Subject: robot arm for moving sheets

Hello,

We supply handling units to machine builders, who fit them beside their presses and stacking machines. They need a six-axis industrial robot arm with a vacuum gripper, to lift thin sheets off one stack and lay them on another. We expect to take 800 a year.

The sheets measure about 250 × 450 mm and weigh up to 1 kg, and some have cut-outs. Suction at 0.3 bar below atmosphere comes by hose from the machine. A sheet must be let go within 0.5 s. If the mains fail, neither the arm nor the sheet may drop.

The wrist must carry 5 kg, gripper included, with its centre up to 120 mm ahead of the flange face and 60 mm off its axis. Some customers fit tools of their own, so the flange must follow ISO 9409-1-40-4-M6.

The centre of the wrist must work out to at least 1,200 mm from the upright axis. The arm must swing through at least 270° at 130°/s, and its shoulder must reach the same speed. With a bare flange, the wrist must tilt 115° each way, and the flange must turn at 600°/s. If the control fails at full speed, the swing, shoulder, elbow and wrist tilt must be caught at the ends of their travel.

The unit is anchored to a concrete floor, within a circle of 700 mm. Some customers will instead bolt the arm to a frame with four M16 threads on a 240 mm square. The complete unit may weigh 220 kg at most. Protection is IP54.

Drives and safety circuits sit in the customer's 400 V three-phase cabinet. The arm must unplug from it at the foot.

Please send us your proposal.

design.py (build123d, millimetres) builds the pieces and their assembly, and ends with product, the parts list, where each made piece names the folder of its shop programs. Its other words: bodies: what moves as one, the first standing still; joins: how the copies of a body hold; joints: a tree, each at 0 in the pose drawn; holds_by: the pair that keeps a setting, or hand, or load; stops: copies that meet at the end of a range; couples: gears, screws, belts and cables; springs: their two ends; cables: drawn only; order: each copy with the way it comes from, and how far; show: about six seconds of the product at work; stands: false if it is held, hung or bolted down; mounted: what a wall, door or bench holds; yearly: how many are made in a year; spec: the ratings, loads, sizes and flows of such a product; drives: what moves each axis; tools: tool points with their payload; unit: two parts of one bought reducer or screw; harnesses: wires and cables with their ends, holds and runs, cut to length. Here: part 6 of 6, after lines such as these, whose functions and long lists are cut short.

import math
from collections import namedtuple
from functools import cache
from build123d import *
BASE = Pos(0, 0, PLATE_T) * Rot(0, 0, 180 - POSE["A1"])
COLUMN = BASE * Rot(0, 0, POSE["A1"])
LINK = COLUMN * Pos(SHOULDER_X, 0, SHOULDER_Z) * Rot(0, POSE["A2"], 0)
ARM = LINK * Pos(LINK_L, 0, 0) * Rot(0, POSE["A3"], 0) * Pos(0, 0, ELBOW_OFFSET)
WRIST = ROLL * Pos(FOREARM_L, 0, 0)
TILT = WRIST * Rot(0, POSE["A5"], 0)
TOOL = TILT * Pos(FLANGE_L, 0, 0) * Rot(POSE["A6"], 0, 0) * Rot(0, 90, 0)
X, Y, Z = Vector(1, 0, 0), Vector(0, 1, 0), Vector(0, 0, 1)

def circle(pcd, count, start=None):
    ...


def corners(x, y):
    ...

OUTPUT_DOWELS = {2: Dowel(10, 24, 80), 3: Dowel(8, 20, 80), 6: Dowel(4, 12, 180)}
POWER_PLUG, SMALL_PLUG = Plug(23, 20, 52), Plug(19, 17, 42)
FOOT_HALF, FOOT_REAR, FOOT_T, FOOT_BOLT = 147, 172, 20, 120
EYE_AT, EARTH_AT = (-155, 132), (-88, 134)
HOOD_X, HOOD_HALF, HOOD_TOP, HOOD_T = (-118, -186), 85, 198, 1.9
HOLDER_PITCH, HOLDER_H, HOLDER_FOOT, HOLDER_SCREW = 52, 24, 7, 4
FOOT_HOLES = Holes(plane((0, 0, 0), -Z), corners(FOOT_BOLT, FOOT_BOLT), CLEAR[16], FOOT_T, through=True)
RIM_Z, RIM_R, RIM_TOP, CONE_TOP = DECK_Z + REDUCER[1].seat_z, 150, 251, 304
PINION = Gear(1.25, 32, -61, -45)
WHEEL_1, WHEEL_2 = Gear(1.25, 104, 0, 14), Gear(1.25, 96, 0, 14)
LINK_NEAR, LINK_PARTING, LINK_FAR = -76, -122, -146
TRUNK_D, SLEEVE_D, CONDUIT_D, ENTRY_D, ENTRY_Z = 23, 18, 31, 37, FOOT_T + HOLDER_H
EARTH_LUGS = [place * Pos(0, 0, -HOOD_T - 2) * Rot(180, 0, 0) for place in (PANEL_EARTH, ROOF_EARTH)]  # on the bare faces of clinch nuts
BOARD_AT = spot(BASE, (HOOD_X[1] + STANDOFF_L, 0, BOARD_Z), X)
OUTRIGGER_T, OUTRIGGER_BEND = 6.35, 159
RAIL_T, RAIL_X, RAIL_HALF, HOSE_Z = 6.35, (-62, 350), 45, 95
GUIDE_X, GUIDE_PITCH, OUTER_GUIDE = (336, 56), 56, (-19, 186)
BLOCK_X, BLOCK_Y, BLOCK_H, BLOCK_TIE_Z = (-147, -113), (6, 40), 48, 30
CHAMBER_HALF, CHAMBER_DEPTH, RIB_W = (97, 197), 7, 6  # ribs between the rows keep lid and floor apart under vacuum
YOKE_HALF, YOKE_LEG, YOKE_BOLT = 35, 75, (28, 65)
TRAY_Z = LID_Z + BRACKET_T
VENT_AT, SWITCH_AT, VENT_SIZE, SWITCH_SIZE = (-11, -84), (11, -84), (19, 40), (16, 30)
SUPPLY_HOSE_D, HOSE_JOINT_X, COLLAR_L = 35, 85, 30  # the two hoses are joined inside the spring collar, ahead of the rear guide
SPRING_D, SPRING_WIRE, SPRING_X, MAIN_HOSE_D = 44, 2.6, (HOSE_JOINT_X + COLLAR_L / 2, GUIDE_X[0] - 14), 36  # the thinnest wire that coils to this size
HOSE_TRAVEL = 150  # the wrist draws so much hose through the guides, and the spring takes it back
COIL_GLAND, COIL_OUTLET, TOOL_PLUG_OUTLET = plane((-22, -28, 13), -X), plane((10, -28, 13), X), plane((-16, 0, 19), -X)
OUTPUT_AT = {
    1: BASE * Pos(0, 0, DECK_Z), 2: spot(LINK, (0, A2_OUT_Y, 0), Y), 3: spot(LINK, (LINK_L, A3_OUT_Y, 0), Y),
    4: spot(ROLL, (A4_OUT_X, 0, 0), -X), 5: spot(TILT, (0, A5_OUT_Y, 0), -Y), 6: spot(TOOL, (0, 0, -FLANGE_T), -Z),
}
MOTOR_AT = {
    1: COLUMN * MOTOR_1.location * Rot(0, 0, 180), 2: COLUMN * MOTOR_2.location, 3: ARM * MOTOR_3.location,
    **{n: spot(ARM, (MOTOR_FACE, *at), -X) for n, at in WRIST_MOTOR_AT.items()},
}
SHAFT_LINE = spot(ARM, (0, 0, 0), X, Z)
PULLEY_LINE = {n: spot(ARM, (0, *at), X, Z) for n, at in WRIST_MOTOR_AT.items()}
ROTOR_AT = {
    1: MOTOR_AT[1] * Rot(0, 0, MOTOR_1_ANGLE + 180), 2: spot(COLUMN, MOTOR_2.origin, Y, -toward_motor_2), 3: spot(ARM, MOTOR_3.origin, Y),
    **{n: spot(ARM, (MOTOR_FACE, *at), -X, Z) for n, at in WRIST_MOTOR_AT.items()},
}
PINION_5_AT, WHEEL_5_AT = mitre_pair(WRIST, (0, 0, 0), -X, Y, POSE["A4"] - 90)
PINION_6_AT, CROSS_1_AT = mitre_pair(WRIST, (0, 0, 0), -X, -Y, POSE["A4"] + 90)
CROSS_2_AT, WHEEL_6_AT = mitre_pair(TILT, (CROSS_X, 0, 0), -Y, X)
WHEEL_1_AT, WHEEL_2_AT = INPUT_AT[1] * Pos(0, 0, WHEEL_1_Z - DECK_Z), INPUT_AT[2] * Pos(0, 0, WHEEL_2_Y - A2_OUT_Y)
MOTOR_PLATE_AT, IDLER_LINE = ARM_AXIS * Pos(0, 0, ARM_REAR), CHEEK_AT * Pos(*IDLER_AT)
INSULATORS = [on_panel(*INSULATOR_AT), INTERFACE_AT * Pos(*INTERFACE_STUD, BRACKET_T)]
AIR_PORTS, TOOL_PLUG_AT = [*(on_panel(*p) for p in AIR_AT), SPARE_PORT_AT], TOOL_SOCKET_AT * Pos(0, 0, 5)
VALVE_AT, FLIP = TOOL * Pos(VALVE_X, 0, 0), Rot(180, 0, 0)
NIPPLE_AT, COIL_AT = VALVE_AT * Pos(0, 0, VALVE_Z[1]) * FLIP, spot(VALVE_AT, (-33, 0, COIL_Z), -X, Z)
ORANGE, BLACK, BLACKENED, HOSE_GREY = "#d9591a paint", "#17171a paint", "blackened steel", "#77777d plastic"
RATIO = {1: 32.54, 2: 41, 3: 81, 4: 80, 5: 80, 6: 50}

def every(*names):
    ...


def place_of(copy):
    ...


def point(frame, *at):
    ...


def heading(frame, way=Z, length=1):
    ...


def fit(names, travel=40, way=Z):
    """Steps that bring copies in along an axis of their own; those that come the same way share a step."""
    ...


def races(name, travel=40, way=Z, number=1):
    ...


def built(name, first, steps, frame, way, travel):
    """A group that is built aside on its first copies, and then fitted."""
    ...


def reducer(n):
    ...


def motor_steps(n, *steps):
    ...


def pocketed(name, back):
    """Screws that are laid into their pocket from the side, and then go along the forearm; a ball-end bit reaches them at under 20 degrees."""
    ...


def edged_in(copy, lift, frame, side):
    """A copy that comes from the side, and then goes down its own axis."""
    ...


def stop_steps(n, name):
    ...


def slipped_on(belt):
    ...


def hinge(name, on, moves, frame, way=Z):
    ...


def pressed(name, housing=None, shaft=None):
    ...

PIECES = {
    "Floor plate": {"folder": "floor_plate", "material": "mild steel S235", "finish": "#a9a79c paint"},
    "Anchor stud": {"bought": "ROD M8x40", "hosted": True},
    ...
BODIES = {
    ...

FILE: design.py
    "middle shaft": every("Steady bearing inner", "Middle shaft", "Pinion shaft", "Seal race", "Neck bearing inner", "Middle shaft bearing inner", "Axis 5 pulley", "Pulley clamp screw-2",
        "Axis 5 mitre pinion", "Inner steady bearing outer", "Inner shaft bearing outer"),
    "wave generator 5": every("Axis 5 mitre wheel", "Reducer 5 input"),
    "inner shaft": every("Inner shaft", "Inner steady bearing inner", "Inner shaft bearing inner", "Rotor 6", "Axis 6 mitre gear-1", "Mitre pin-1"),
    "cross shaft 1": every("Cross 1 bearing inner", "Mitre bearing inner-1", "Axis 6 mitre gear-2", "Mitre pin-2", "Cross shaft-1", "Wrist pulley"),
    "cross shaft 2": every("Cross 2 bearing inner", "Mitre bearing inner-2", "Axis 6 mitre gear-3", "Mitre pin-3", "Cross shaft-2", "Flanged wrist pulley"),
    "idler": every("Idler bearing outer"),
    "wave generator 6": every("Axis 6 mitre wheel", "Reducer 6 input", "Mitre pin-4", "Pilot bearing inner"),
    "fork": every("Cross 2 bearing outer", "Mitre bearing outer-2", "Cross shaft seal-2", "Reducer 5 output", "Fork", "Output 5 screw", "Oil plug-1", "Grease plug-9", "Gauge cap", "Belt cheek", "Cheek seal",
        "Cheek bearing outer", "Cheek screw", "Wrist belt", "Idler eccentric", "Idler bearing inner", "Idler screw", "Belt cover", "Belt cover screw", "Reducer 6 case", "Case 6 screw",
        "Pilot bearing outer"),
    "tool": every("Reducer 6 output", "Output 6 plug", "Tool flange", "Output 6 screw", "Output 6 dowel", "Tool pin", "Gripper yoke", "Tool screw", "Gripper angle", "Yoke screw", "Yoke nut", "Gripper lid", "Angle washer",
        "Angle screw", "Angle nut", "Hose spigot", "Spigot screw", "Bleed elbow", "Bleed tube", "Bleed plug", "Vent valve", "Vacuum switch",
        "Gripper seal", "Gripper tray", "Rim screw", "Rim nut", "Suction cup", "Near gripper hose", "Far gripper hose", "Hose tee",
        "Hose clip", "Vacuum valve", "Valve coil", "Hose nipple", "Hose cuff", "Cuff clip"),
    "rotor 4": every("Rotor 4", "Motor pulley-1", "Pulley clamp screw-3"),
    "rotor 5": every("Rotor 5", "Motor pulley-2", "Pulley clamp screw-4"),
    "hose": every("Rail hose", "Hose joiner", "Supply cuff", "Spring collar"),
}

WHEEL_1_STEPS = [*built("wheel 1", ["Axis 1 wheel"], races("Wheel 1 bearing"), WHEEL_1_AT, Z, 40), *fit("Wheel screw")]
COLUMN_STEPS = [
    *fit("Axis 1 seal", 90, -Z), *built("reducer 1", reducer(1), WHEEL_1_STEPS, COLUMN, -Z, 80), *fit("Case 1 screw", 60),
    *fit("Cable tube", 170, -Z), *fit("Cable tube seal", 20, -Z),
    *built("reducer 2", reducer(2), [*fit("Axis 2 wheel", 60), *fit("Wheel set screw", 70), *races("Wheel 2 bearing")], COLUMN, -Y, 260), *fit("Case 2 screw", 180),
    *stop_steps(2, "Shoulder stop"), *fit("Column gauge cap"),
]
BOX_STEPS = [*fit(every("Clinch nut")[5:], 20), *fit("Connector hood", 80, X), *fit("Entry grommet", 20, -Z), *fit("Roof earth screw"), edged_in("Roof earth nut-1", 25, BASE, (-1, -0.3, 0))]
BASE_STEPS = [
    *fit("Trunk holder-1", 200), *fit(every("Trunk holder screw")[:2], 200), *built("box", ["Box frame"], BOX_STEPS, BASE, -X, 80), *fit("Hood screw"),
    *stop_steps(1, "Stop plate"), *built("column", ["Column"], COLUMN_STEPS, BASE, Z, 100), *fit("Output 1 screw", 200), *fit("Tube grommet", 200),
]
PANEL_STEPS = [
    *fit(every("Clinch nut")[:5], 20), *fit("Standoff", 40, -Z), *fit("Resolver board"), *fit("Board screw"), *fit("Motor socket"), *fit("Socket screw"), *fit("Data socket"),
    *fit("Data socket nut"), *fit(every("Air fitting")[:2]), *fit(every("Air fitting nut")[:2]), *fit("Panel earth screw"), *fit("Panel gasket"), *fit("Earth post-1"),
    *fit("Air blanking plug", 20), *fit("Earth post screw-1"), *fit("Earth terminal screw-1"),
]
SHAFT_STEPS = [
    *fit("Seal race", 70, -Z), *races("Neck bearing", 60, -Z), *fit("Axis 5 mitre pinion", 60, -Z),
    *built("inner shaft", ["Inner shaft"], [*races("Inner shaft bearing"), *fit("Axis 6 mitre gear-1", 40, -Z), *fit("Mitre pin-1")], SHAFT_LINE, Z, 700),
    *races("Inner steady bearing", 400, -Z), *fit("Middle shaft", 400, -Z),
]
# A cross shaft takes its outer bearing at the bench. A stepped sleeve then presses on collar and outer ring together, with an anvil behind the mitre bearing;
# the pulley follows while the shaft's tip stands on the anvil.
CHEEK_STEPS = [
    *races("Cheek bearing", 40, -Z), *races("Mitre bearing", 40, -Z, 2), *fit("Cross shaft seal-2"),
    *built("cross shaft 2", ["Cross shaft-2"], races("Cross 2 bearing", 40, -Z), CROSS_2_AT, Z, 70), *fit("Flanged wrist pulley"),
    *fit("Axis 6 mitre gear-3", 40, -Z), *fit("Mitre pin-3"), *fit("Cheek seal", 40, -Z),
]
REDUCER_6_STEPS = [*fit("Output 6 dowel", 40, -Z), *fit("Axis 6 mitre wheel", 40, -Z), *fit("Mitre pin-4"), *races("Pilot bearing", 40, -Z), *fit("Output 6 plug")]
WRIST_STEPS = [
    *races("Mitre bearing", 90, -Z), *fit("Cross shaft seal-1"),
    *built("cross shaft 1", ["Cross shaft-1"], races("Cross 1 bearing", 40, -Z), CROSS_1_AT, Z, 70), *fit("Wrist pulley"), *fit("Axis 6 mitre gear-2", 90, -Z), *fit("Mitre pin-2", 130),
    *built("wrist shafts", ["Pinion shaft"], SHAFT_STEPS, WRIST, -X, 130), *fit("Neck circlip", 680), *fit("Neck seal", 680), *races("Steady bearing", 440, -Z),
    *built("reducer 5", reducer(5), fit("Axis 5 mitre wheel", 40, -Z), WRIST, Y, 60), *fit("Case 5 screw"), *fit("Wrist stop pin"), *fit("Wrist buffer"), *fit(every("Grease plug")[6:8]),
    *fit("Fork", 120, Y), *fit("Output 5 screw"), *fit("Oil plug-1"), *fit("Grease plug-9"), *fit("Gauge cap"),
    *built("belt cheek", ["Belt cheek"], CHEEK_STEPS, WRIST, -Y, 70), *fit("Cheek screw"), slipped_on("Wrist belt-1"),
    *built("idler", ["Idler eccentric"], [*races("Idler bearing"), *races("Idler bearing", number=2)], IDLER_LINE, Z, 40), *fit("Idler screw"), *fit("Belt cover"), *fit("Belt cover screw"),
    *built("reducer 6", reducer(6), REDUCER_6_STEPS, TILT, X, 60), *fit("Case 6 screw"), *fit("Tool flange"), *fit("Output 6 screw"),
]
MOTOR_PLATE_STEPS = [
    *fit("Motor nut"), *motor_steps(4, *fit("Motor pulley-1", 60), *fit("Pulley clamp screw-3")), *motor_steps(5, *fit("Motor pulley-2", 60), *fit("Pulley clamp screw-4")),
]
ARM_STEPS = [
    *built("reducer 3", reducer(3), fit("Output 3 dowel", 40, -Z), ARM, -Y, 150), *fit("Case 3 screw", 120), *fit("Axis 3 seal", 80), *motor_steps(3), *stop_steps(3, "Elbow stop"),
    *built("gland plate", ["Gland plate"], [*fit("Spare gland"), *fit("Spare gland nut")], ARM, Y, 200), *fit("Gland plate screw", 200),
    *fit("Gear housing"), *fit("Oil plug-2"), *pocketed("Gear housing screw", 18.5),
    *built("reducer 4", reducer(4), [*fit("Outer shaft", 40, -Z), *fit("Input clamp screw", 60)], ARM, X, 360), *fit("Case 4 screw"), *races("Outer shaft bearing", 90, -Z),
    *fit("Axis 4 pulley", 80, -Z), *fit("Creep ring", 40, -Z), *fit("Pulley clamp screw-1", 70), *fit("Key hole plug"), *fit("Forearm tube", 40, X), *fit("Output 4 screw", 220),
    *built("wrist", ["Wrist housing"], WRIST_STEPS, ARM, X, 600), *pocketed("Wrist screw", 14.5),
    *races("Middle shaft bearing", 60, -Z), slipped_on("Arm belt-1"), *fit("Axis 5 pulley", 60, -Z), *fit("Pulley clamp screw-2", 70), slipped_on("Arm belt-2"),
    *fit(every("Bonding washer")[2:], 180), *fit(every("Bonding screw")[2:], 180),
    *fit("Motor plate pin"), *fit("Motor plate diamond pin", 40, -Z),
    *built("motor plate", ["Motor plate"], MOTOR_PLATE_STEPS, ARM, -X, 60), edged_in("Motor plate screw-4", 30, ARM, -Z),
    *fit([copy for copy in every("Motor plate screw") if copy != "Motor plate screw-4"], 160),
    *motor_steps(6), *fit("Sight plug"),
    *built("elbow bracket", ["Elbow bracket"], [*fit("Conduit holder-2"), *fit(every("Conduit holder screw")[6:], 60)], ARM, -Y, 60),
    *built("interface", ["Interface plate"], [*fit("Interface screw"), *fit(every("Air fitting")[2:]), *fit(every("Air fitting nut")[2:], 100), *fit("Earth post-2"), *fit("Earth post screw-2"),
        *fit("Earth terminal screw-2"), *fit("Tool socket"), *fit("Tool socket nut", 100)], ARM, Y, 160),
    *fit("Side screw", 160),
]
GRIPPER_STEPS = [
    *fit("Gripper angle"), *fit("Angle washer"), *fit("Angle screw"), *fit("Angle nut"), *fit("Bleed elbow"),
    *built("bleed", ["Bleed tube"], fit("Bleed plug", 10), place_of("Bleed tube-1"), Y, 20), *fit("Vent valve"), *fit("Vacuum switch"), *fit("Hose spigot", 40, -Z), *fit("Spigot screw"),
    *built("tray", ["Gripper tray"], [*fit("Suction cup", 20), *fit("Gripper seal", 20, -Z)], TOOL, Z, 40), *fit("Rim screw"), *fit("Rim nut"),
]
VALVE_STEPS = [
    *fit("Hose tee"), *fit("Hose nipple"), *fit("Hose cuff"), *fit("Cuff clip"),
    *built("near hose", ["Near gripper hose"], [*fit("Hose clip-1", 30), *fit("Hose clip-3", 30, -Z)], TOOL, Y, 40),
    *built("far hose", ["Far gripper hose"], [*fit("Hose clip-2", 30), *fit("Hose clip-4", 30, -Z)], TOOL, -Y, 40),
]
ROBOT_STEPS = [
    *BASE_STEPS,
    *fit("Stop finger", 100, X), *fit("Finger screw", 100), *fit("Cable block", 260), *fit("Cable block screw", 260), *fit("Outrigger", 260), *fit("Upright", 260),
    *fit("Upright screw", 260), *built("axis stay", ["Axis stay"], [*fit("Axis holder"), *fit("Axis holder screw")], COLUMN, Z, 200), *fit("Axis stay screw", 200),
    *fit("Trunk holder-2", 140, Y), *fit(every("Trunk holder screw")[2:], 60), *fit("Sleeve holder-1"), *fit(every("Conduit holder screw")[:2], 60),
    *motor_steps(1, *fit("Motor pinion-1", 60, -Z), *fit("Pinion set screw-1", 70)), *motor_steps(2, *fit("Motor pinion-2", 60, -Z), *fit("Pinion set screw-2", 70)),
    *fit(every("Bonding washer")[:2], 190), *fit(every("Bonding screw")[:2], 190), *fit("Air valve", 100), *fit("Air valve screw", 100),
    *fit("Output 2 dowel", 40, -Z), *fit("Link arm", 60, -Y), *fit("Output 2 washer", 130), *fit("Output 2 screw", 130),
    *built("arm", ["Arm housing"], ARM_STEPS, ARM, Y, 200), *fit("Output 3 washer", 130), *fit("Output 3 screw", 130),
    *fit("Link cover"), *fit("Link cover screw"), *fit(["Sleeve holder-2", "Conduit holder-1"]), *fit(every("Conduit holder screw")[2:6], 60),
    *({"put": [copy], "path": [heading(place_of(copy), Z, 10), heading(place_of(copy), X, 60)]} for copy in every("Power plug", "Wrist power plug", "Resolver plug")),
    *built("panel", ["Connector panel"], PANEL_STEPS, BASE, -X, 60), *fit("Panel screw", 20),
    *fit("Near base cover", 200, Y), *fit("Far base cover", 200, -Y), *fit("Base cover screw", 60), *fit(every("Grease plug")[:6], 30),
]
ORDER = [
    {"put": every("Floor plate")}, *fit("Anchor stud", 60), *fit("Anchor washer"), *fit("Anchor nut"), *fit("Locating pin"), *fit("Diamond pin", 40, -Z),
    *built("robot", ["Base"], ROBOT_STEPS, BASE, Z, 60),
    *(edged_in(copy, 50, BASE, (0, y, 0)) for copy, (_, y) in zip(every("Foot washer", "Foot bolt"), 2 * FOOT_HOLES.points)), *fit("Eye bolt"), *fit("Earth screw"),
    *built("rail", ["Hose rail"], [*fit("Holder bar"), *fit("Holder bar screw"), *fit("Holder bar nut")], ARM, Z, 40), *fit("Rail screw"), *fit("Ball holder"),
    *built("hose guide", ["Rail hose"], [*fit("Hose joiner", 40, -Z), *fit("Supply cuff"), *fit("Spring collar", 320, -Z), *fit("Return spring", 320), *fit("Trumpet holder", 60, X)],
        ARM, Z, 80),
    *fit("Hose holder", 80), *fit("Hose holder screw", 80),
    *fit("Tool pin"), *fit("Gripper yoke", 40, -X), *fit("Tool screw", 100), *built("gripper", ["Gripper lid"], GRIPPER_STEPS, TOOL, Z, 60), *fit("Yoke screw"),
    *(edged_in(copy, 10, TOOL, X * x) for copy, (x, _) in zip(every("Yoke nut"), corners(1, 1))),
    *built("valve", ["Vacuum valve", "Valve coil"], VALVE_STEPS, TOOL, -Z, 40), *fit("Tool plug"),
]

# ---------------------------------------------------------------- wiring
# Supplies, all from the cabinet, which holds the servo drives, the brake outputs and the emergency stop that cuts them:
#   motors 1 to 6     3 x 400 V from one drive each, 4.5, 4.5, 3 and 3 x 1.4 A (three times that at peak), with earth; motor socket, four 600 V cores each
#   brakes 1 to 6     24 V, 0.6 A each for axes 1 to 3 and 0.35 A for the wrist; they hold when it is off; motor socket, two cores each
#   resolver board    24 V, 0.3 A, and RS-422 to the cabinet; data socket
#   resolvers 1 to 6  excitation, sine, cosine and winding sensor from J1 to J6 of the board; four screened twisted pairs each
#   protective earth  from the motor socket to its panel and box, the column, the arm and the hose set's post; the cabinet's bonding conductor reaches the foot by the other post
#   gripper valves    24 V, 0.45 A from a fused output, only to let go; two cores from the motor socket to the tool socket, and a lead along the hose
#   vacuum switch     a contact from an input of the cabinet to the valves' return; a third core along the same way
# Compressed air runs from one fitting at the base to the valve on motor 2; the other two fittings are spare, and the one in the connector box is plugged inside.
# Inside the robot the set is made for torsion: loose fine-stranded cores and thin screened pairs, greased, in braids and sleeves. The stiffest of them bear 600 degrees a metre;
# axis 1 asks 480 of the stretch that lies along it.
RESOLVER_PAIRS = ((("EXC{}", "white"), ("GND", "brown")), (("SINP{}", "green"), ("SINN{}", "yellow")), (("COSP{}", "grey"), ("COSN{}", "pink")), (("TEMP{}", "blue"), ("GND", "red")))
TOOL_CORES = (("VALVE+", "orange", 0.45), ("VALVE-", "violet", 0.45), ("VACUUM", "white", 0.01))
DATA_CORES = list(zip(("+24V", "GND", "TXP", "TXN", "RXP", "RXN"), ("red", "black", "green", "yellow", "white", "brown")))
CONDUIT = "conduit 23"  # corrugated, in a wide loop round the elbow; the tighter loop over axis 2 has a polyurethane sleeve

ELBOW_LOOP = [(x, LINK_FAR - HOLDER_H, z) for x, z in ((466, 14), (567, 62), (674, 85), (762, 25), (747, -81), (656, -143))]
EARTH_WAYS = [heading(COLUMN, (-0.4, 0, -1)), heading(COLUMN, (-0.8, 0, -1)), heading(ARM, (0.25, 0, -1))]
X30_PINS = [[(5 * (k - 2.5), 8 * (3 - row)) for k in range(6)] for row in range(7)]  # a row for each motor, and one for earth and the gripper
MOTOR_AMPS = {1: 4.5, 2: 4.5, 3: 3, 4: 1.4, 5: 1.4, 6: 1.4}


def motor_wires(n):
    size, brake_amps = (0.75, 0.6) if n < 4 else (0.5, 0.35)
    cores = [*((f"{phase}{n}", size, colour, MOTOR_AMPS[n]) for phase, colour in zip("UVW", ("brown", "black", "grey"))), ("PE", size, "green-yellow", 0),
             *((f"BRAKE{n}{pole}", 0.25, colour, brake_amps) for pole, colour in (("+", "red"), ("-", "blue")))]
    return [[net, f"u{n}.{pin}", f"m{n}.{pin}", f"{mm2} mm2 PTFE flex 600 V {colour}", amps] for pin, (net, mm2, colour, amps) in enumerate(cores, 1)]


def resolver_pair(n, k):
    """At each end a solder sleeve joins the four screens to one tail, which is listed with the first pair."""
    cores = [(2 * k + pin, *core) for pin, core in enumerate(RESOLVER_PAIRS[k], 1)] + [(9, "SCREEN", "black")] * (k == 0)
    return {"kind": f"{len(cores)}x0.14 screened twisted-pair robot cable", "d": 3, "from": f"j{n}", "to": f"r{n}",
        "cores": [[net.format(n), str(pin), str(pin), colour, 0.03] for pin, net, colour in cores]}


def plug_end(n, copy, kind):
    place, plug = place_of(copy), POWER_PLUG if kind.startswith("M23") else SMALL_PLUG
    return {"on": f"Motor {n}-1", "drawn": copy, "by": kind, "at": point(place, 0, 0, plug.length), "out": heading(place), "keyed": "by its length and axis label"}


def socket_end(copy, kind, depth, pins):
    place = place_of(copy)
    return {"on": copy, "by": kind, "at": point(place, *(sum(v) / len(pins) for v in zip(*pins)), -depth), "out": heading(place, -Z),
        "pins": {str(k): point(place, *p, -depth) for k, p in enumerate(pins, 1)}}


def fitting_end(copy, at, out):
    return {"on": copy, "by": "fitting", "at": point(place_of(copy), *at), "out": heading(place_of(copy), out)}


def clamp(copy):
    return {"by": copy, "at": point(place_of(copy), 0, 0, HOLDER_H), "along": heading(place_of(copy), Y)}


def led(frame, *points):
    return [point(frame, *p) for p in points]


def covered(cover, *via):
    return {"via": list(via), "cover": cover}


def draped(body, frame, *points):
    """The course of a loose hose, which heads from each point's predecessor to its successor."""
    return [[body, point(frame, *p), heading(frame, Vector(after) - Vector(before))] for before, p, after in zip([points[0], *points], points, [*points[1:], points[-1]])]


HARNESSES = [
    {
        "name": "Arm", "after": "Resolver plug-6",
        "ends": {
            **{f"u{n}": socket_end("Motor socket-1", "ferrule", 6, X30_PINS[n - 1]) for n in MOTOR_AT}, "x30": socket_end("Motor socket-1", "ferrule", 6, X30_PINS[6][:4]),
            "tool": socket_end("Tool socket-1", "solder", 10, circle(5, 3)),
            **{f"j{n}": {"board": "Resolver board-1", "ref": f"J{n}", "out": heading(BOARD_AT, -Y), "keyed": "by its axis label"} for n in MOTOR_AT},
            **{f"m{n}": plug_end(n, copy, "M23 6" if n < 4 else "M17 6") for n, copy in enumerate(every("Power plug", "Wrist power plug"), 1)},
            **{f"r{n}": plug_end(n, copy, "M17 9") for n, copy in enumerate(every("Resolver plug"), 1)},
            **{f"pe{k}": {"on": copy, "by": "ring M5", "at": point(place_of(copy), 0, 0, -1), "out": out} for k, (copy, out) in enumerate(zip(every("Bonding screw"), EARTH_WAYS), 1)},
            "air in": fitting_end("Air fitting-2", (0, 0, -10), -Z), "air out": fitting_end("Air valve-1", (-25, 0, 9), -X),
        },
        "holds": {
            "base": clamp("Trunk holder-1"), "column": clamp("Trunk holder-2"), **{f"c{k}": clamp(copy) for k, copy in enumerate(every("Sleeve holder", "Conduit holder"), 1)},
            "axis": clamp("Axis holder-1"), "entry": {"at": point(BASE, HOOD_X[0] - 16, 0, ENTRY_Z), "along": heading(BASE, -X)},
            "block": {"tie": "Cable block-1", "at": point(COLUMN, BLOCK_X[1] + 7.5, sum(BLOCK_Y) / 2, RIM_TOP + BLOCK_TIE_Z), "along": heading(COLUMN, Y)},
            "plate": {"tie": "Interface plate-1", "at": point(ARM, 162, 56, -112), "along": heading(ARM, X)},
            "wrist": {"at": point(ARM, 0, 70, -59), "along": heading(ARM, X)},
        },
        "runs": [
            ["x30", 145, "base"], ["entry", 29, "base"], *([f"u{n}", length, "entry"] for n, length in enumerate((94, 96, 98, 101, 104, 108), 1)),
            *([f"j{n}", length, "base"] for n, length in enumerate((142, 132, 128, 128, 132, 142), 1)), ["air in", 130, "base"],
            covered("braid", "base", 463, *led(BASE, (-55, 0, 48), (-12, 0, 78), (0, 0, 130), (0, 0, 300)), "axis"),
            covered("braid", "axis", 224, *led(COLUMN, (-14, -7, 478), (-44, -20, 486), (-80, -37, 450)), "column"),
            covered("braid", "column", 140, *led(COLUMN, (-100, -32, 305)), "block"),
            covered("sleeve", "block", 182, *led(COLUMN, (-104, 95, 275), (-78, 132, 296)), "m1"), covered("sleeve", "block", 258, *led(COLUMN, (-104, 100, 272), (-66, 140, 280), (-34, 134, 340)), "r1"),
            covered("sleeve", "block", 272, *led(COLUMN, (-102, 112, 274), (-58, 170, 266), (-8, 217, 278)), "m2"),
            covered("sleeve", "block", 318, *led(COLUMN, (-106, 112, 268), (-62, 188, 250), (-10, 252, 252)), "r2"),
            ["block", 305, *led(COLUMN, (-106, 72, 305), (-98, 112, 372), (-62, 156, 410), (3, 194, 429)), "air out"],
            ["block", 178, *led(COLUMN, (-100, 118, 266), (-72, 130, 256)), "pe1"], ["block", 150, *led(COLUMN, (-101, 112, 262), (-86, 124, 259)), "pe2"], ["plate", 118, *led(ARM, (105, 52, -112), (79, 46, -96)), "pe3"],
            covered("sleeve", "plate", 105, *led(ARM, (136, 62, -127), (136, 82, -124), (150, 89, -100)), "tool"),
            covered("sleeve", "column", 275, *led(COLUMN, (-92, -62, 305), (-72, -120, 273), (-42, -168, 275)), "c1"),
            covered("sleeve", "c1", 518, *led(COLUMN, (10, -184, 380), (90, -180, 396), (150, -176, 436), (132, -173, 490), (70, -171, 540)), "c2"), covered("sleeve", "c2", 51, "c3"),
            covered(CONDUIT, "c3", 780, *led(LINK, *ELBOW_LOOP), "c4"),
            covered("sleeve", "c4", 290, *led(ARM, (222, -135, -100), (220, -60, -106), (210, 20, -110)), "plate"),
            covered("sleeve", "plate", 222, *led(ARM, (124, 66, -142), (108, 86, -196), (72, 108, -206)), "m3"),
            covered("sleeve", "plate", 220, *led(ARM, (120, 70, -142), (104, 104, -190), (70, 142, -196)), "r3"),
            covered("braid", "plate", 180, *led(ARM, (112, 54, -88), (60, 68, -60)), "wrist"),
            covered("sleeve", "wrist", 101, "m4"), covered("sleeve", "wrist", 102, "r4"),
            covered("sleeve", "wrist", 196, *led(ARM, (-60, 36, -64), (-64, -24, -54)), "m5"), covered("sleeve", "wrist", 223, *led(ARM, (-68, 36, -72), (-68, -30, -60)), "r5"),
            covered("sleeve", "wrist", 128, *led(ARM, (-66, 40, -56)), "m6"), covered("sleeve", "wrist", 160, *led(ARM, (-64, 48, -66), (-66, 12, -56)), "r6"),
        ],
        "wires": [
            ["PE", "x30.1", "pe1.1", "1.5 mm2 PTFE flex green-yellow"], ["PE", "pe2.1", "pe3.1", "1.5 mm2 PTFE flex green-yellow"],
            *(wire for n in MOTOR_AT for wire in motor_wires(n)),
            *([net, f"x30.{pin + 1}", f"tool.{pin}", f"0.25 mm2 PTFE flex 600 V {colour}", amps] for pin, (net, colour, amps) in enumerate(TOOL_CORES, 1)),
        ],
        "cables": [
            *(resolver_pair(n, k) for n in MOTOR_AT for k in range(len(RESOLVER_PAIRS))),
            {"kind": "blue PU hose 6x4", "d": 6, "from": "air in", "to": "air out"},
        ],
    },
    {
        "name": "Data", "after": "Earth terminal screw-1",
        "ends": {"j7": {"board": "Resolver board-1", "ref": "J7"}, "x31": socket_end("Data socket-1", "solder", 10, circle(9, 6))},
        "runs": [covered("twisted", "j7", 145, *led(BASE, (-132, 50, 130), (-134, 16, 94)), "x31")],
        "wires": [[net, f"j7.{pin}", f"x31.{pin}", f"AWG24 {colour}", 0.3 if pin < 3 else 0.03] for pin, (net, colour) in enumerate(DATA_CORES, 1)],
    },
    *({
        "name": f"{name} earth", "after": after,
        "ends": {"pin": socket_end("Motor socket-1", "ferrule", 6, [pin]), "lug": {"on": f"{name} earth screw-1", "by": "ring M4", "at": point(lug), "out": heading(BASE, out), "row": heading(lug)}},
        "runs": [["pin", length, *led(BASE, *way), "lug"]], "wires": [["PE", "pin.1", "lug.1", "1.5 mm2 flex green-yellow"]],
    } for name, after, pin, lug, out, length, way in (
        ("Panel", "Earth terminal screw-1", X30_PINS[6][4], EARTH_LUGS[0], Z, 80, [(-162, -22, 74)]),
        ("Roof", "Resolver plug-6", X30_PINS[6][5], EARTH_LUGS[1], -Y, 275, [(-140, -70, 90), (-135, -50, 175)]))),
    {
        "name": "Earth lead",
        "ends": {
            "foot": {"on": "Earth screw-1", "by": "ring M6", "at": point(BASE, *EARTH_AT, FOOT_T), "out": heading(BASE, (-1, 1.6, 0))},
            "post": {"on": "Earth terminal screw-1", "by": "ring M6", "at": point(INSULATORS[0], 0, 0, 22), "out": heading(BASE, Y)},
        },
        "runs": [["foot", 240, *led(BASE, (-135, 186, 22), (-190, 178, 24), (-212, 125, 32)), "post"]],
        "wires": [["PE", "foot.1", "post.1", "10 mm2 flex green-yellow"]],
    },
    {
        "name": "Bonding link",
        "ends": {
            "arm": {"on": "Bonding screw-4", "by": "ring M5", "at": point(place_of("Bonding screw-4"), 0, 0, -1), "out": heading(ARM, (0.5, 0, -1))},
            "post": {"on": "Earth terminal screw-2", "by": "ring M6", "at": point(INSULATORS[1], 0, 0, 22), "out": heading(ARM, (-1, 0, -0.6))},
        },
        "runs": [["arm", 125, *led(ARM, (86, 48, -100), (100, 74, -103), (114, 88, -82)), "post"]],
        "wires": [["PE", "arm.1", "post.1", "2.5 mm2 flex green-yellow"]],
    },
    {
        "name": "Gripper",
        "ends": {
            "plug": {"on": "Valve coil-1", "by": "mould", "at": point(COIL_AT * COIL_OUTLET.location), "out": heading(COIL_AT, X)},
            **{end: {"on": copy, "by": "lead", "at": point(place_of(copy), 0, 0, size[1]), "out": heading(place_of(copy))}
                for end, copy, size in (("vent", "Vent valve-1", VENT_SIZE), ("switch", "Vacuum switch-1", SWITCH_SIZE))},
        },
        "holds": {"yoke": {"tie": "Gripper yoke-1", "at": point(TOOL, -28.5, -YOKE_HALF - 4, 30), "along": heading(TOOL)}},
        "runs": [{**covered("sleeve", "plug", 182, *led(TOOL, (-138, -34, -66), (-108, -36, -54), (-90, -38, -28), (-50, -41, -14), (-30, -40, 4)), "yoke"), "dressed": True},
            covered("sleeve", "yoke", 110, *led(TOOL, (-28, -50, 48), (-26, -62, 26), (-18, -73, 14)), "vent"),
            covered("sleeve", "yoke", 110, *led(TOOL, (-18, -48, 50), (-4, -60, 34), (4, -73, 24)), "switch")],
        "wires": [[net, f"plug.{pin}", end, f"0.25 mm2 flex {colour}", amps] for pin, (net, end, colour, amps) in enumerate((
            ("VALVE+", "vent.1", "orange", 0.1), ("VALVE-", "vent.2", "violet", 0.1), ("VACUUM", "switch.1", "white", 0.01), ("VALVE-", "switch.2", "violet", 0.01)), 1)],
    },
]
SUPPLY_HOSE = Edge.make_spline([Vector(p) for p in (  # the suction hose hangs in coils over the arm
    (HOSE_JOINT_X - COLLAR_L / 2, 0, HOSE_Z), (30, 0, HOSE_Z), (-10, 0, HOSE_Z), (-58, 0, HOSE_Z), (-128, 30, 97), (-155, 105, 108), (-100, 176, 104), (*OUTER_GUIDE, HOSE_Z + OUTRIGGER_T), (37, 186, 86), (80, 182, 11),
    (92, 198, -81), (70, 206, -171), (19, 190, -219),
    (-30, 160, -218), (-66, 124, -176), (-84, 88, -146), (-102, 48, -195), (-88, 20, -275), (-45, 10, -334), (31, 15, -365), (119, 30, -351), (194, 55, -296),
    (238, 72, -215), (252, 78, -92), (263, 76, -1),
    (309, 68, 90), (384, -3, 148), (444, -60, 129), (466, -85, 76), (425, -95, -20), (343, -95, -53), (248, -92, -44), (140, -92, 8), (62, -70, 104), (100, 5, 139),
    (166, 92, 55), (200, 135, -53),
    (209, 131, -168), (197, 115, -288), (155, 100, -386), (92, 85, -481))])
SPIRAL_PITCH = 11


def hose_course(path, count, radius=0):
    """Stations along a hose on the arm; with a radius they wind round it, a quarter turn each."""
    stations, side = [], Z
    for k in range(count + 1):
        way = path % (k / count)
        side = way.cross(side).normalized()
        stations.append(["arm", point(ARM, *(path @ (k / count) + side * radius)), heading(ARM, way * path.length / count + way.cross(side) * radius * math.pi / 2)])
    return stations


HOSES = [
    {"d": SUPPLY_HOSE_D - 1, "finish": "#a9b2de plastic", "through": hose_course(SUPPLY_HOSE, 120)},
    {"d": 2, "finish": "#dfe3f5 plastic", "through": hose_course(SUPPLY_HOSE, 4 * round(SUPPLY_HOSE.length / SPIRAL_PITCH), SUPPLY_HOSE_D / 2 - 0.5)},  # its stiffening spiral
    {"d": MAIN_HOSE_D - 2, "finish": HOSE_GREY, "through": [
        *draped("arm", ARM, (GUIDE_X[0] + 30, 0, HOSE_Z), (395, 0, 97), (439, 0, 117), (494, 0, 159)), ["forearm", point(ARM, 588, 8, 209), heading(ARM, X)],
            *draped("tool", NIPPLE_AT, (0, 0, 42), (0, 0, 22))]},
    {"d": 5, "finish": "#c9c21f plastic", "through": [  # the bonding lead of the hose set is tied along it
        *draped("arm", ARM, (146, 93, -62), (160, 98, -76), (146, 108, -96), (118, 112, -60), (100, 135, 26), (62, 156, 80), (-19, 154, 98), (-96, 140, 106), (-124, 90, 108),
        (-78, 28, 104), (30, 36, 88), (133, 29, 80), (300, 30, 84),
                (372, 34, 80), (439, 20, 100), (485, 20, 158)),
        ["forearm", point(ARM, 588, 12, 229), heading(ARM, X)], *draped("tool", VALVE_AT, (12, 17, -160), (28, 16, -100), (20, 27, -40), (11, 31, -14))]},
    {"d": 4.5, "finish": "black rubber", "through": [  # the gripper's three-core lead lies on the far side
        ["arm", point(TOOL_PLUG_AT * TOOL_PLUG_OUTLET.location), heading(TOOL_PLUG_AT, -X)],
        *draped("arm", ARM, (212, 35, -72), (215, -10, -62), (228, -52, -34), (255, -60, 20), (310, -54, 68), (372, -36, 84), (439, -20, 112), (494, -20, 158)),
        ["forearm", point(ARM, 588, -12, 209), heading(ARM, X)], ["tool", point(VALVE_AT, -6, -20, -156), heading(VALVE_AT)],
        ["tool", point(COIL_AT * COIL_GLAND.location), heading(COIL_AT, X)]]},
]

product = {
    "name": "Six-axis industrial robot arm with vacuum gripper",
    "yearly": 800,
    # The foundry delivers all A356 castings in temper T6, with a yield strength of 200 MPa; its heat treatment is not listed as a step
    # Cap screws are of grade 12.9; screws and nuts without a nylon insert go in with threadlocker, and the flanges of motors, reducers and spigots with sealant.
    # The gear chambers of axes 1 to 3, of the wrist housing and of the fork are sealed and hold semi-fluid gear grease, NLGI 00; each has a port to fill it and one to drain it.
    # Cut edges that neither the tumbler nor the chamfer mill reaches (base covers, nooks of column and arm housing) are brushed off 0.2 to 0.5 by hand before coating
    # The anchor studs are bonded 80 deep into the floor, and only what stands above it is drawn
    "pieces": PIECES,
    "bodies": BODIES,
    "joins": [
        *pressed("Wheel 1 bearing", shaft="Axis 1 wheel-1"), *pressed("Wheel 2 bearing", shaft="Reducer 2 input-1"), *pressed("Pilot bearing", shaft="Reducer 6 input-1"),
        *pressed("Outer shaft bearing", shaft="Outer shaft-1"), *pressed("Middle shaft bearing", shaft="Middle shaft-1"), *pressed("Steady bearing", shaft="Pinion shaft-1"),
        *pressed("Inner steady bearing", shaft="Inner shaft-1"), *pressed("Idler bearing", shaft="Idler eccentric-1"),
        *pressed("Inner shaft bearing", "Axis 5 mitre pinion-1", "Inner shaft-1"),
        *pressed("Neck bearing", "Wrist housing-1", "Pinion shaft-1"), *pressed("Cheek bearing", "Belt cheek-1", "Wrist housing-1"),
        *pressed("Cross 1 bearing", "Wrist housing-1", "Cross shaft-1"), *pressed("Cross 2 bearing", "Belt cheek-1", "Cross shaft-2"),
        *([ring, seat, "press"] for ring, seat in zip(every("Mitre bearing outer", "Mitre bearing inner"), every("Wrist housing", "Belt cheek", "Cross shaft"))),
        ["Axis 1 seal-1", "Column-1", "press"], ["Axis 3 seal-1", "Arm housing-1", "press"], ["Neck circlip-1", "Wrist housing-1", "snap"], ["Tool pin-1", "Tool flange-1", "press"],
        ["Neck seal-1", "Wrist housing-1", "press"], ["Cross shaft seal-1", "Wrist housing-1", "press"], ["Cross shaft seal-2", "Belt cheek-1", "press"],
        ["Seal race-1", "Pinion shaft-1", "press"], *([seal, motor, "press"] for seal, motor in zip(every("Motor shaft seal"), every("Motor 1", "Motor 2"))),
        ["Middle shaft-1", "Pinion shaft-1", "press"], ["Axis 5 mitre pinion-1", "Pinion shaft-1", "press"], ["Axis 5 mitre wheel-1", "Reducer 5 input-1", "press"],
        ["Wrist pulley-1", "Cross shaft-1", "press"], ["Flanged wrist pulley-1", "Cross shaft-2", "press"],
        *([pin, shaft, "press"] for pin, shaft in zip(every("Mitre pin"), every("Inner shaft", "Cross shaft", "Reducer 6 input"))),
        *([hub, shaft, "clamp"] for hub, shaft in zip(every("Reducer 4 input", "Axis 4 pulley", "Axis 5 pulley", "Motor pulley"),
            every("Outer shaft", "Outer shaft", "Middle shaft", "Rotor 4", "Rotor 5"))),
        *([copy, f"Reducer {n} output-1", "press"] for n in OUTPUT_DOWELS for copy in every(f"Output {n} dowel")),
        ["Wrist stop pin-1", "Wrist housing-1", "press"], ["Wrist buffer-1", "Wrist stop pin-1", "press"],
        *([copy, "Floor plate-1", "press"] for copy in every("Locating pin", "Diamond pin")),
        *([copy, "Arm housing-1", "press"] for copy in every("Motor plate pin", "Motor plate diamond pin", "Sight plug")),
        *([copy, "Connector panel-1", "press"] for copy in every("Standoff") + every("Clinch nut")[:5]),  # self-clinching
        *([copy, "Box frame-1", "press"] for copy in every("Clinch nut")[5:]), ["Box frame-1", "Connector hood-1", "weld"], ["Panel gasket-1", "Connector panel-1", "glue"],
        ["Entry grommet-1", "Connector hood-1", "snap"], ["Tube grommet-1", "Cable tube-1", "press"], ["Bleed tube-1", "Bleed elbow-1", "press"],
        ["Bleed plug-1", "Bleed tube-1", "press"], ["Air blanking plug-1", "Air fitting-1", "press"],
        *([copy, every("Stop plate", "Shoulder stop", "Elbow stop")[k // 2], "press"] for k, copy in enumerate(every("Buffer", "Elbow buffer"))),
        *([copy, "Gripper tray-1", "snap"] for copy in every("Suction cup")),
        ["Hose cuff-1", "Hose nipple-1", "press"], ["Cuff clip-1", "Hose cuff-1", "clamp"],
        *([piece, hose, how] for piece, how in (("Spring collar-1", "clamp"), ("Hose joiner-1", "press")) for hose in every("Rail hose", "Supply cuff")),
        *([clip, hose, "clamp"] for clip, hose in zip(every("Hose clip"), 2 * every("Near gripper hose", "Far gripper hose"))),
        *([hose, end, "press"] for hose, spigot in zip(every("Near gripper hose", "Far gripper hose"), every("Hose spigot")) for end in (spigot, "Hose tee-1")),
    ],
    # The ranges are the controller's for the bare robot; with this gripper, a half turn of axis 4 or 6 wraps hose and valve round the wrist.
    # Axes 1, 2, 3 and 5 meet a buffer about 1 to 2 degrees beyond each end of their range; axes 4 and 6 have no stop.
    "joints": [
        hinge("A1", "base", "column", COLUMN), hinge("A2", "column", "link arm", OUTPUT_AT[2]), hinge("A3", "link arm", "arm", OUTPUT_AT[3]),
        hinge("A4", "arm", "forearm", OUTPUT_AT[4], -Z), hinge("A5", "forearm", "fork", WRIST, Y), hinge("A6", "fork", "tool", TOOL),
        hinge("wheel 1", "column", "wheel 1", WHEEL_1_AT), hinge("rotor 1", "column", "rotor 1", ROTOR_AT[1]),
        hinge("wheel 2", "column", "wheel 2", WHEEL_2_AT), hinge("rotor 2", "column", "rotor 2", ROTOR_AT[2]), hinge("rotor 3", "arm", "rotor 3", ROTOR_AT[3]),
        hinge("outer shaft", "arm", "outer shaft", SHAFT_LINE), hinge("rotor 4", "arm", "rotor 4", PULLEY_LINE[4]),
        hinge("wave generator 5", "forearm", "wave generator 5", WHEEL_5_AT), hinge("middle shaft", "forearm", "middle shaft", SHAFT_LINE),
        hinge("rotor 5", "arm", "rotor 5", PULLEY_LINE[5]),
        hinge("wave generator 6", "fork", "wave generator 6", WHEEL_6_AT), hinge("cross shaft 2", "fork", "cross shaft 2", CROSS_2_AT),
        hinge("cross shaft 1", "forearm", "cross shaft 1", CROSS_1_AT), hinge("inner shaft", "forearm", "inner shaft", SHAFT_LINE),
        hinge("idler", "fork", "idler", IDLER_LINE),
        # The hose bends as it runs out, and has no stop at the far end of its travel
        {"name": "hose", "type": "slide", "on": "arm", "moves": "hose", "at": point(ARM, SPRING_X[0], 0, HOSE_Z), "axis": heading(ARM, X), "range": [0, HOSE_TRAVEL], "holds_by": "load"},
    ],
    "stops": [{"joint": "hose", "at": 0, "between": ["Spring collar-1", "Hose holder-1"]}],
    "springs": [{"copy": "Return spring-1", "from": ["hose", point(ARM, SPRING_X[0], 0, HOSE_Z)], "to": ["arm", point(ARM, SPRING_X[1], 0, HOSE_Z)]}],
    "couples": [
        *({"follows": follower, "drive": f"A{n}", "ratio": way * RATIO[n], "between": [f"Reducer {n} input-1", f"Reducer {n} output-1"], "unit": True}
          for n, follower, way in ((1, "wheel 1", -1), (2, "wheel 2", 1), (3, "rotor 3", -1), (4, "outer shaft", -1), (5, "wave generator 5", -1), (6, "wave generator 6", -1))),
        {"follows": "rotor 1", "drive": "wheel 1", "ratio": -WHEEL_1.teeth / PINION.teeth, "between": ["Motor pinion-1", "Axis 1 wheel-1"]},
        {"follows": "rotor 2", "drive": "wheel 2", "ratio": -WHEEL_2.teeth / PINION.teeth, "between": ["Motor pinion-2", "Axis 2 wheel-1"]},
        {"follows": "rotor 4", "drive": "outer shaft", "between": ["Motor pulley-1", "Axis 4 pulley-1"], "belt": "Arm belt-1"},
        {"follows": "middle shaft", "drive": "wave generator 5", "ratio": 1, "between": ["Axis 5 mitre pinion-1", "Axis 5 mitre wheel-1"]},
        {"follows": "rotor 5", "drive": "middle shaft", "between": ["Motor pulley-2", "Axis 5 pulley-1"], "belt": "Arm belt-2"},
        {"follows": "cross shaft 2", "drive": "wave generator 6", "ratio": -1, "between": ["Axis 6 mitre gear-3", "Axis 6 mitre wheel-1"]},
        {"follows": "cross shaft 1", "drive": "cross shaft 2", "between": ["Wrist pulley-1", "Flanged wrist pulley-1"], "belt": "Wrist belt-1"},
        {"follows": "inner shaft", "drive": "cross shaft 1", "ratio": 1, "between": ["Axis 6 mitre gear-1", "Axis 6 mitre gear-2"]},
    ],
    "drives": [
        {"joint": f"A{n}", "by": [f"Motor {n}-1", f"Rotor {n}-1"], "rated": rated, "peak": peak, "speed": speed, "brake": True, **({"with": "A4"} if n > 4 else {})}
        for n, rated, peak, speed in ((1, 400, 1100, 154), (2, 412, 1029, 154), (3, 207, 600, 228), (4, 34, 96, 343), (5, 29, 56, 384), (6, 7, 23, 721))
    ],
    "tools": [{"on": "Tool flange-1", "at": point(TOOL), "payload_kg": 5}],  # the gripper counts toward it
    "harnesses": HARNESSES,
    "cables": HOSES,
    "order": ORDER,
    "show": [
        {"move": {"A1": -35, "A2": 50, "A3": -20, "A4": 15, "A5": -5, "A6": 5}, "seconds": 1.4},
        {"move": {"A2": 68, "A3": -14, "A5": -29}, "seconds": 0.8},
        {"move": {"A1": 20, "A2": 25, "A3": -25, "A4": 45, "A5": 10}, "seconds": 1.1},
        {"move": {"A1": 125, "A2": 62, "A3": -18, "A4": 15, "A5": -19, "A6": 65}, "seconds": 1.5},
        {"move": {"A1": 0, "A2": 0, "A3": 0, "A4": 0, "A5": 0, "A6": 0}, "seconds": 1.6},
    ],
    "stands": False,
    "mounted": every("Floor plate", "Anchor stud"),
    "spec": {
        "grams": 193000, "volts": 400, "ip": 54, "mates": [["Tool flange-1", "PCD 40"]],
        "flows": [{"of": "air", "bar": 0.3, "in": point(TOOL, 0, 0, TRAY_Z + CHAMBER_DEPTH / 2), "out": point(NIPPLE_AT, 0, 0, 38), "bore": 6}],
    },
}
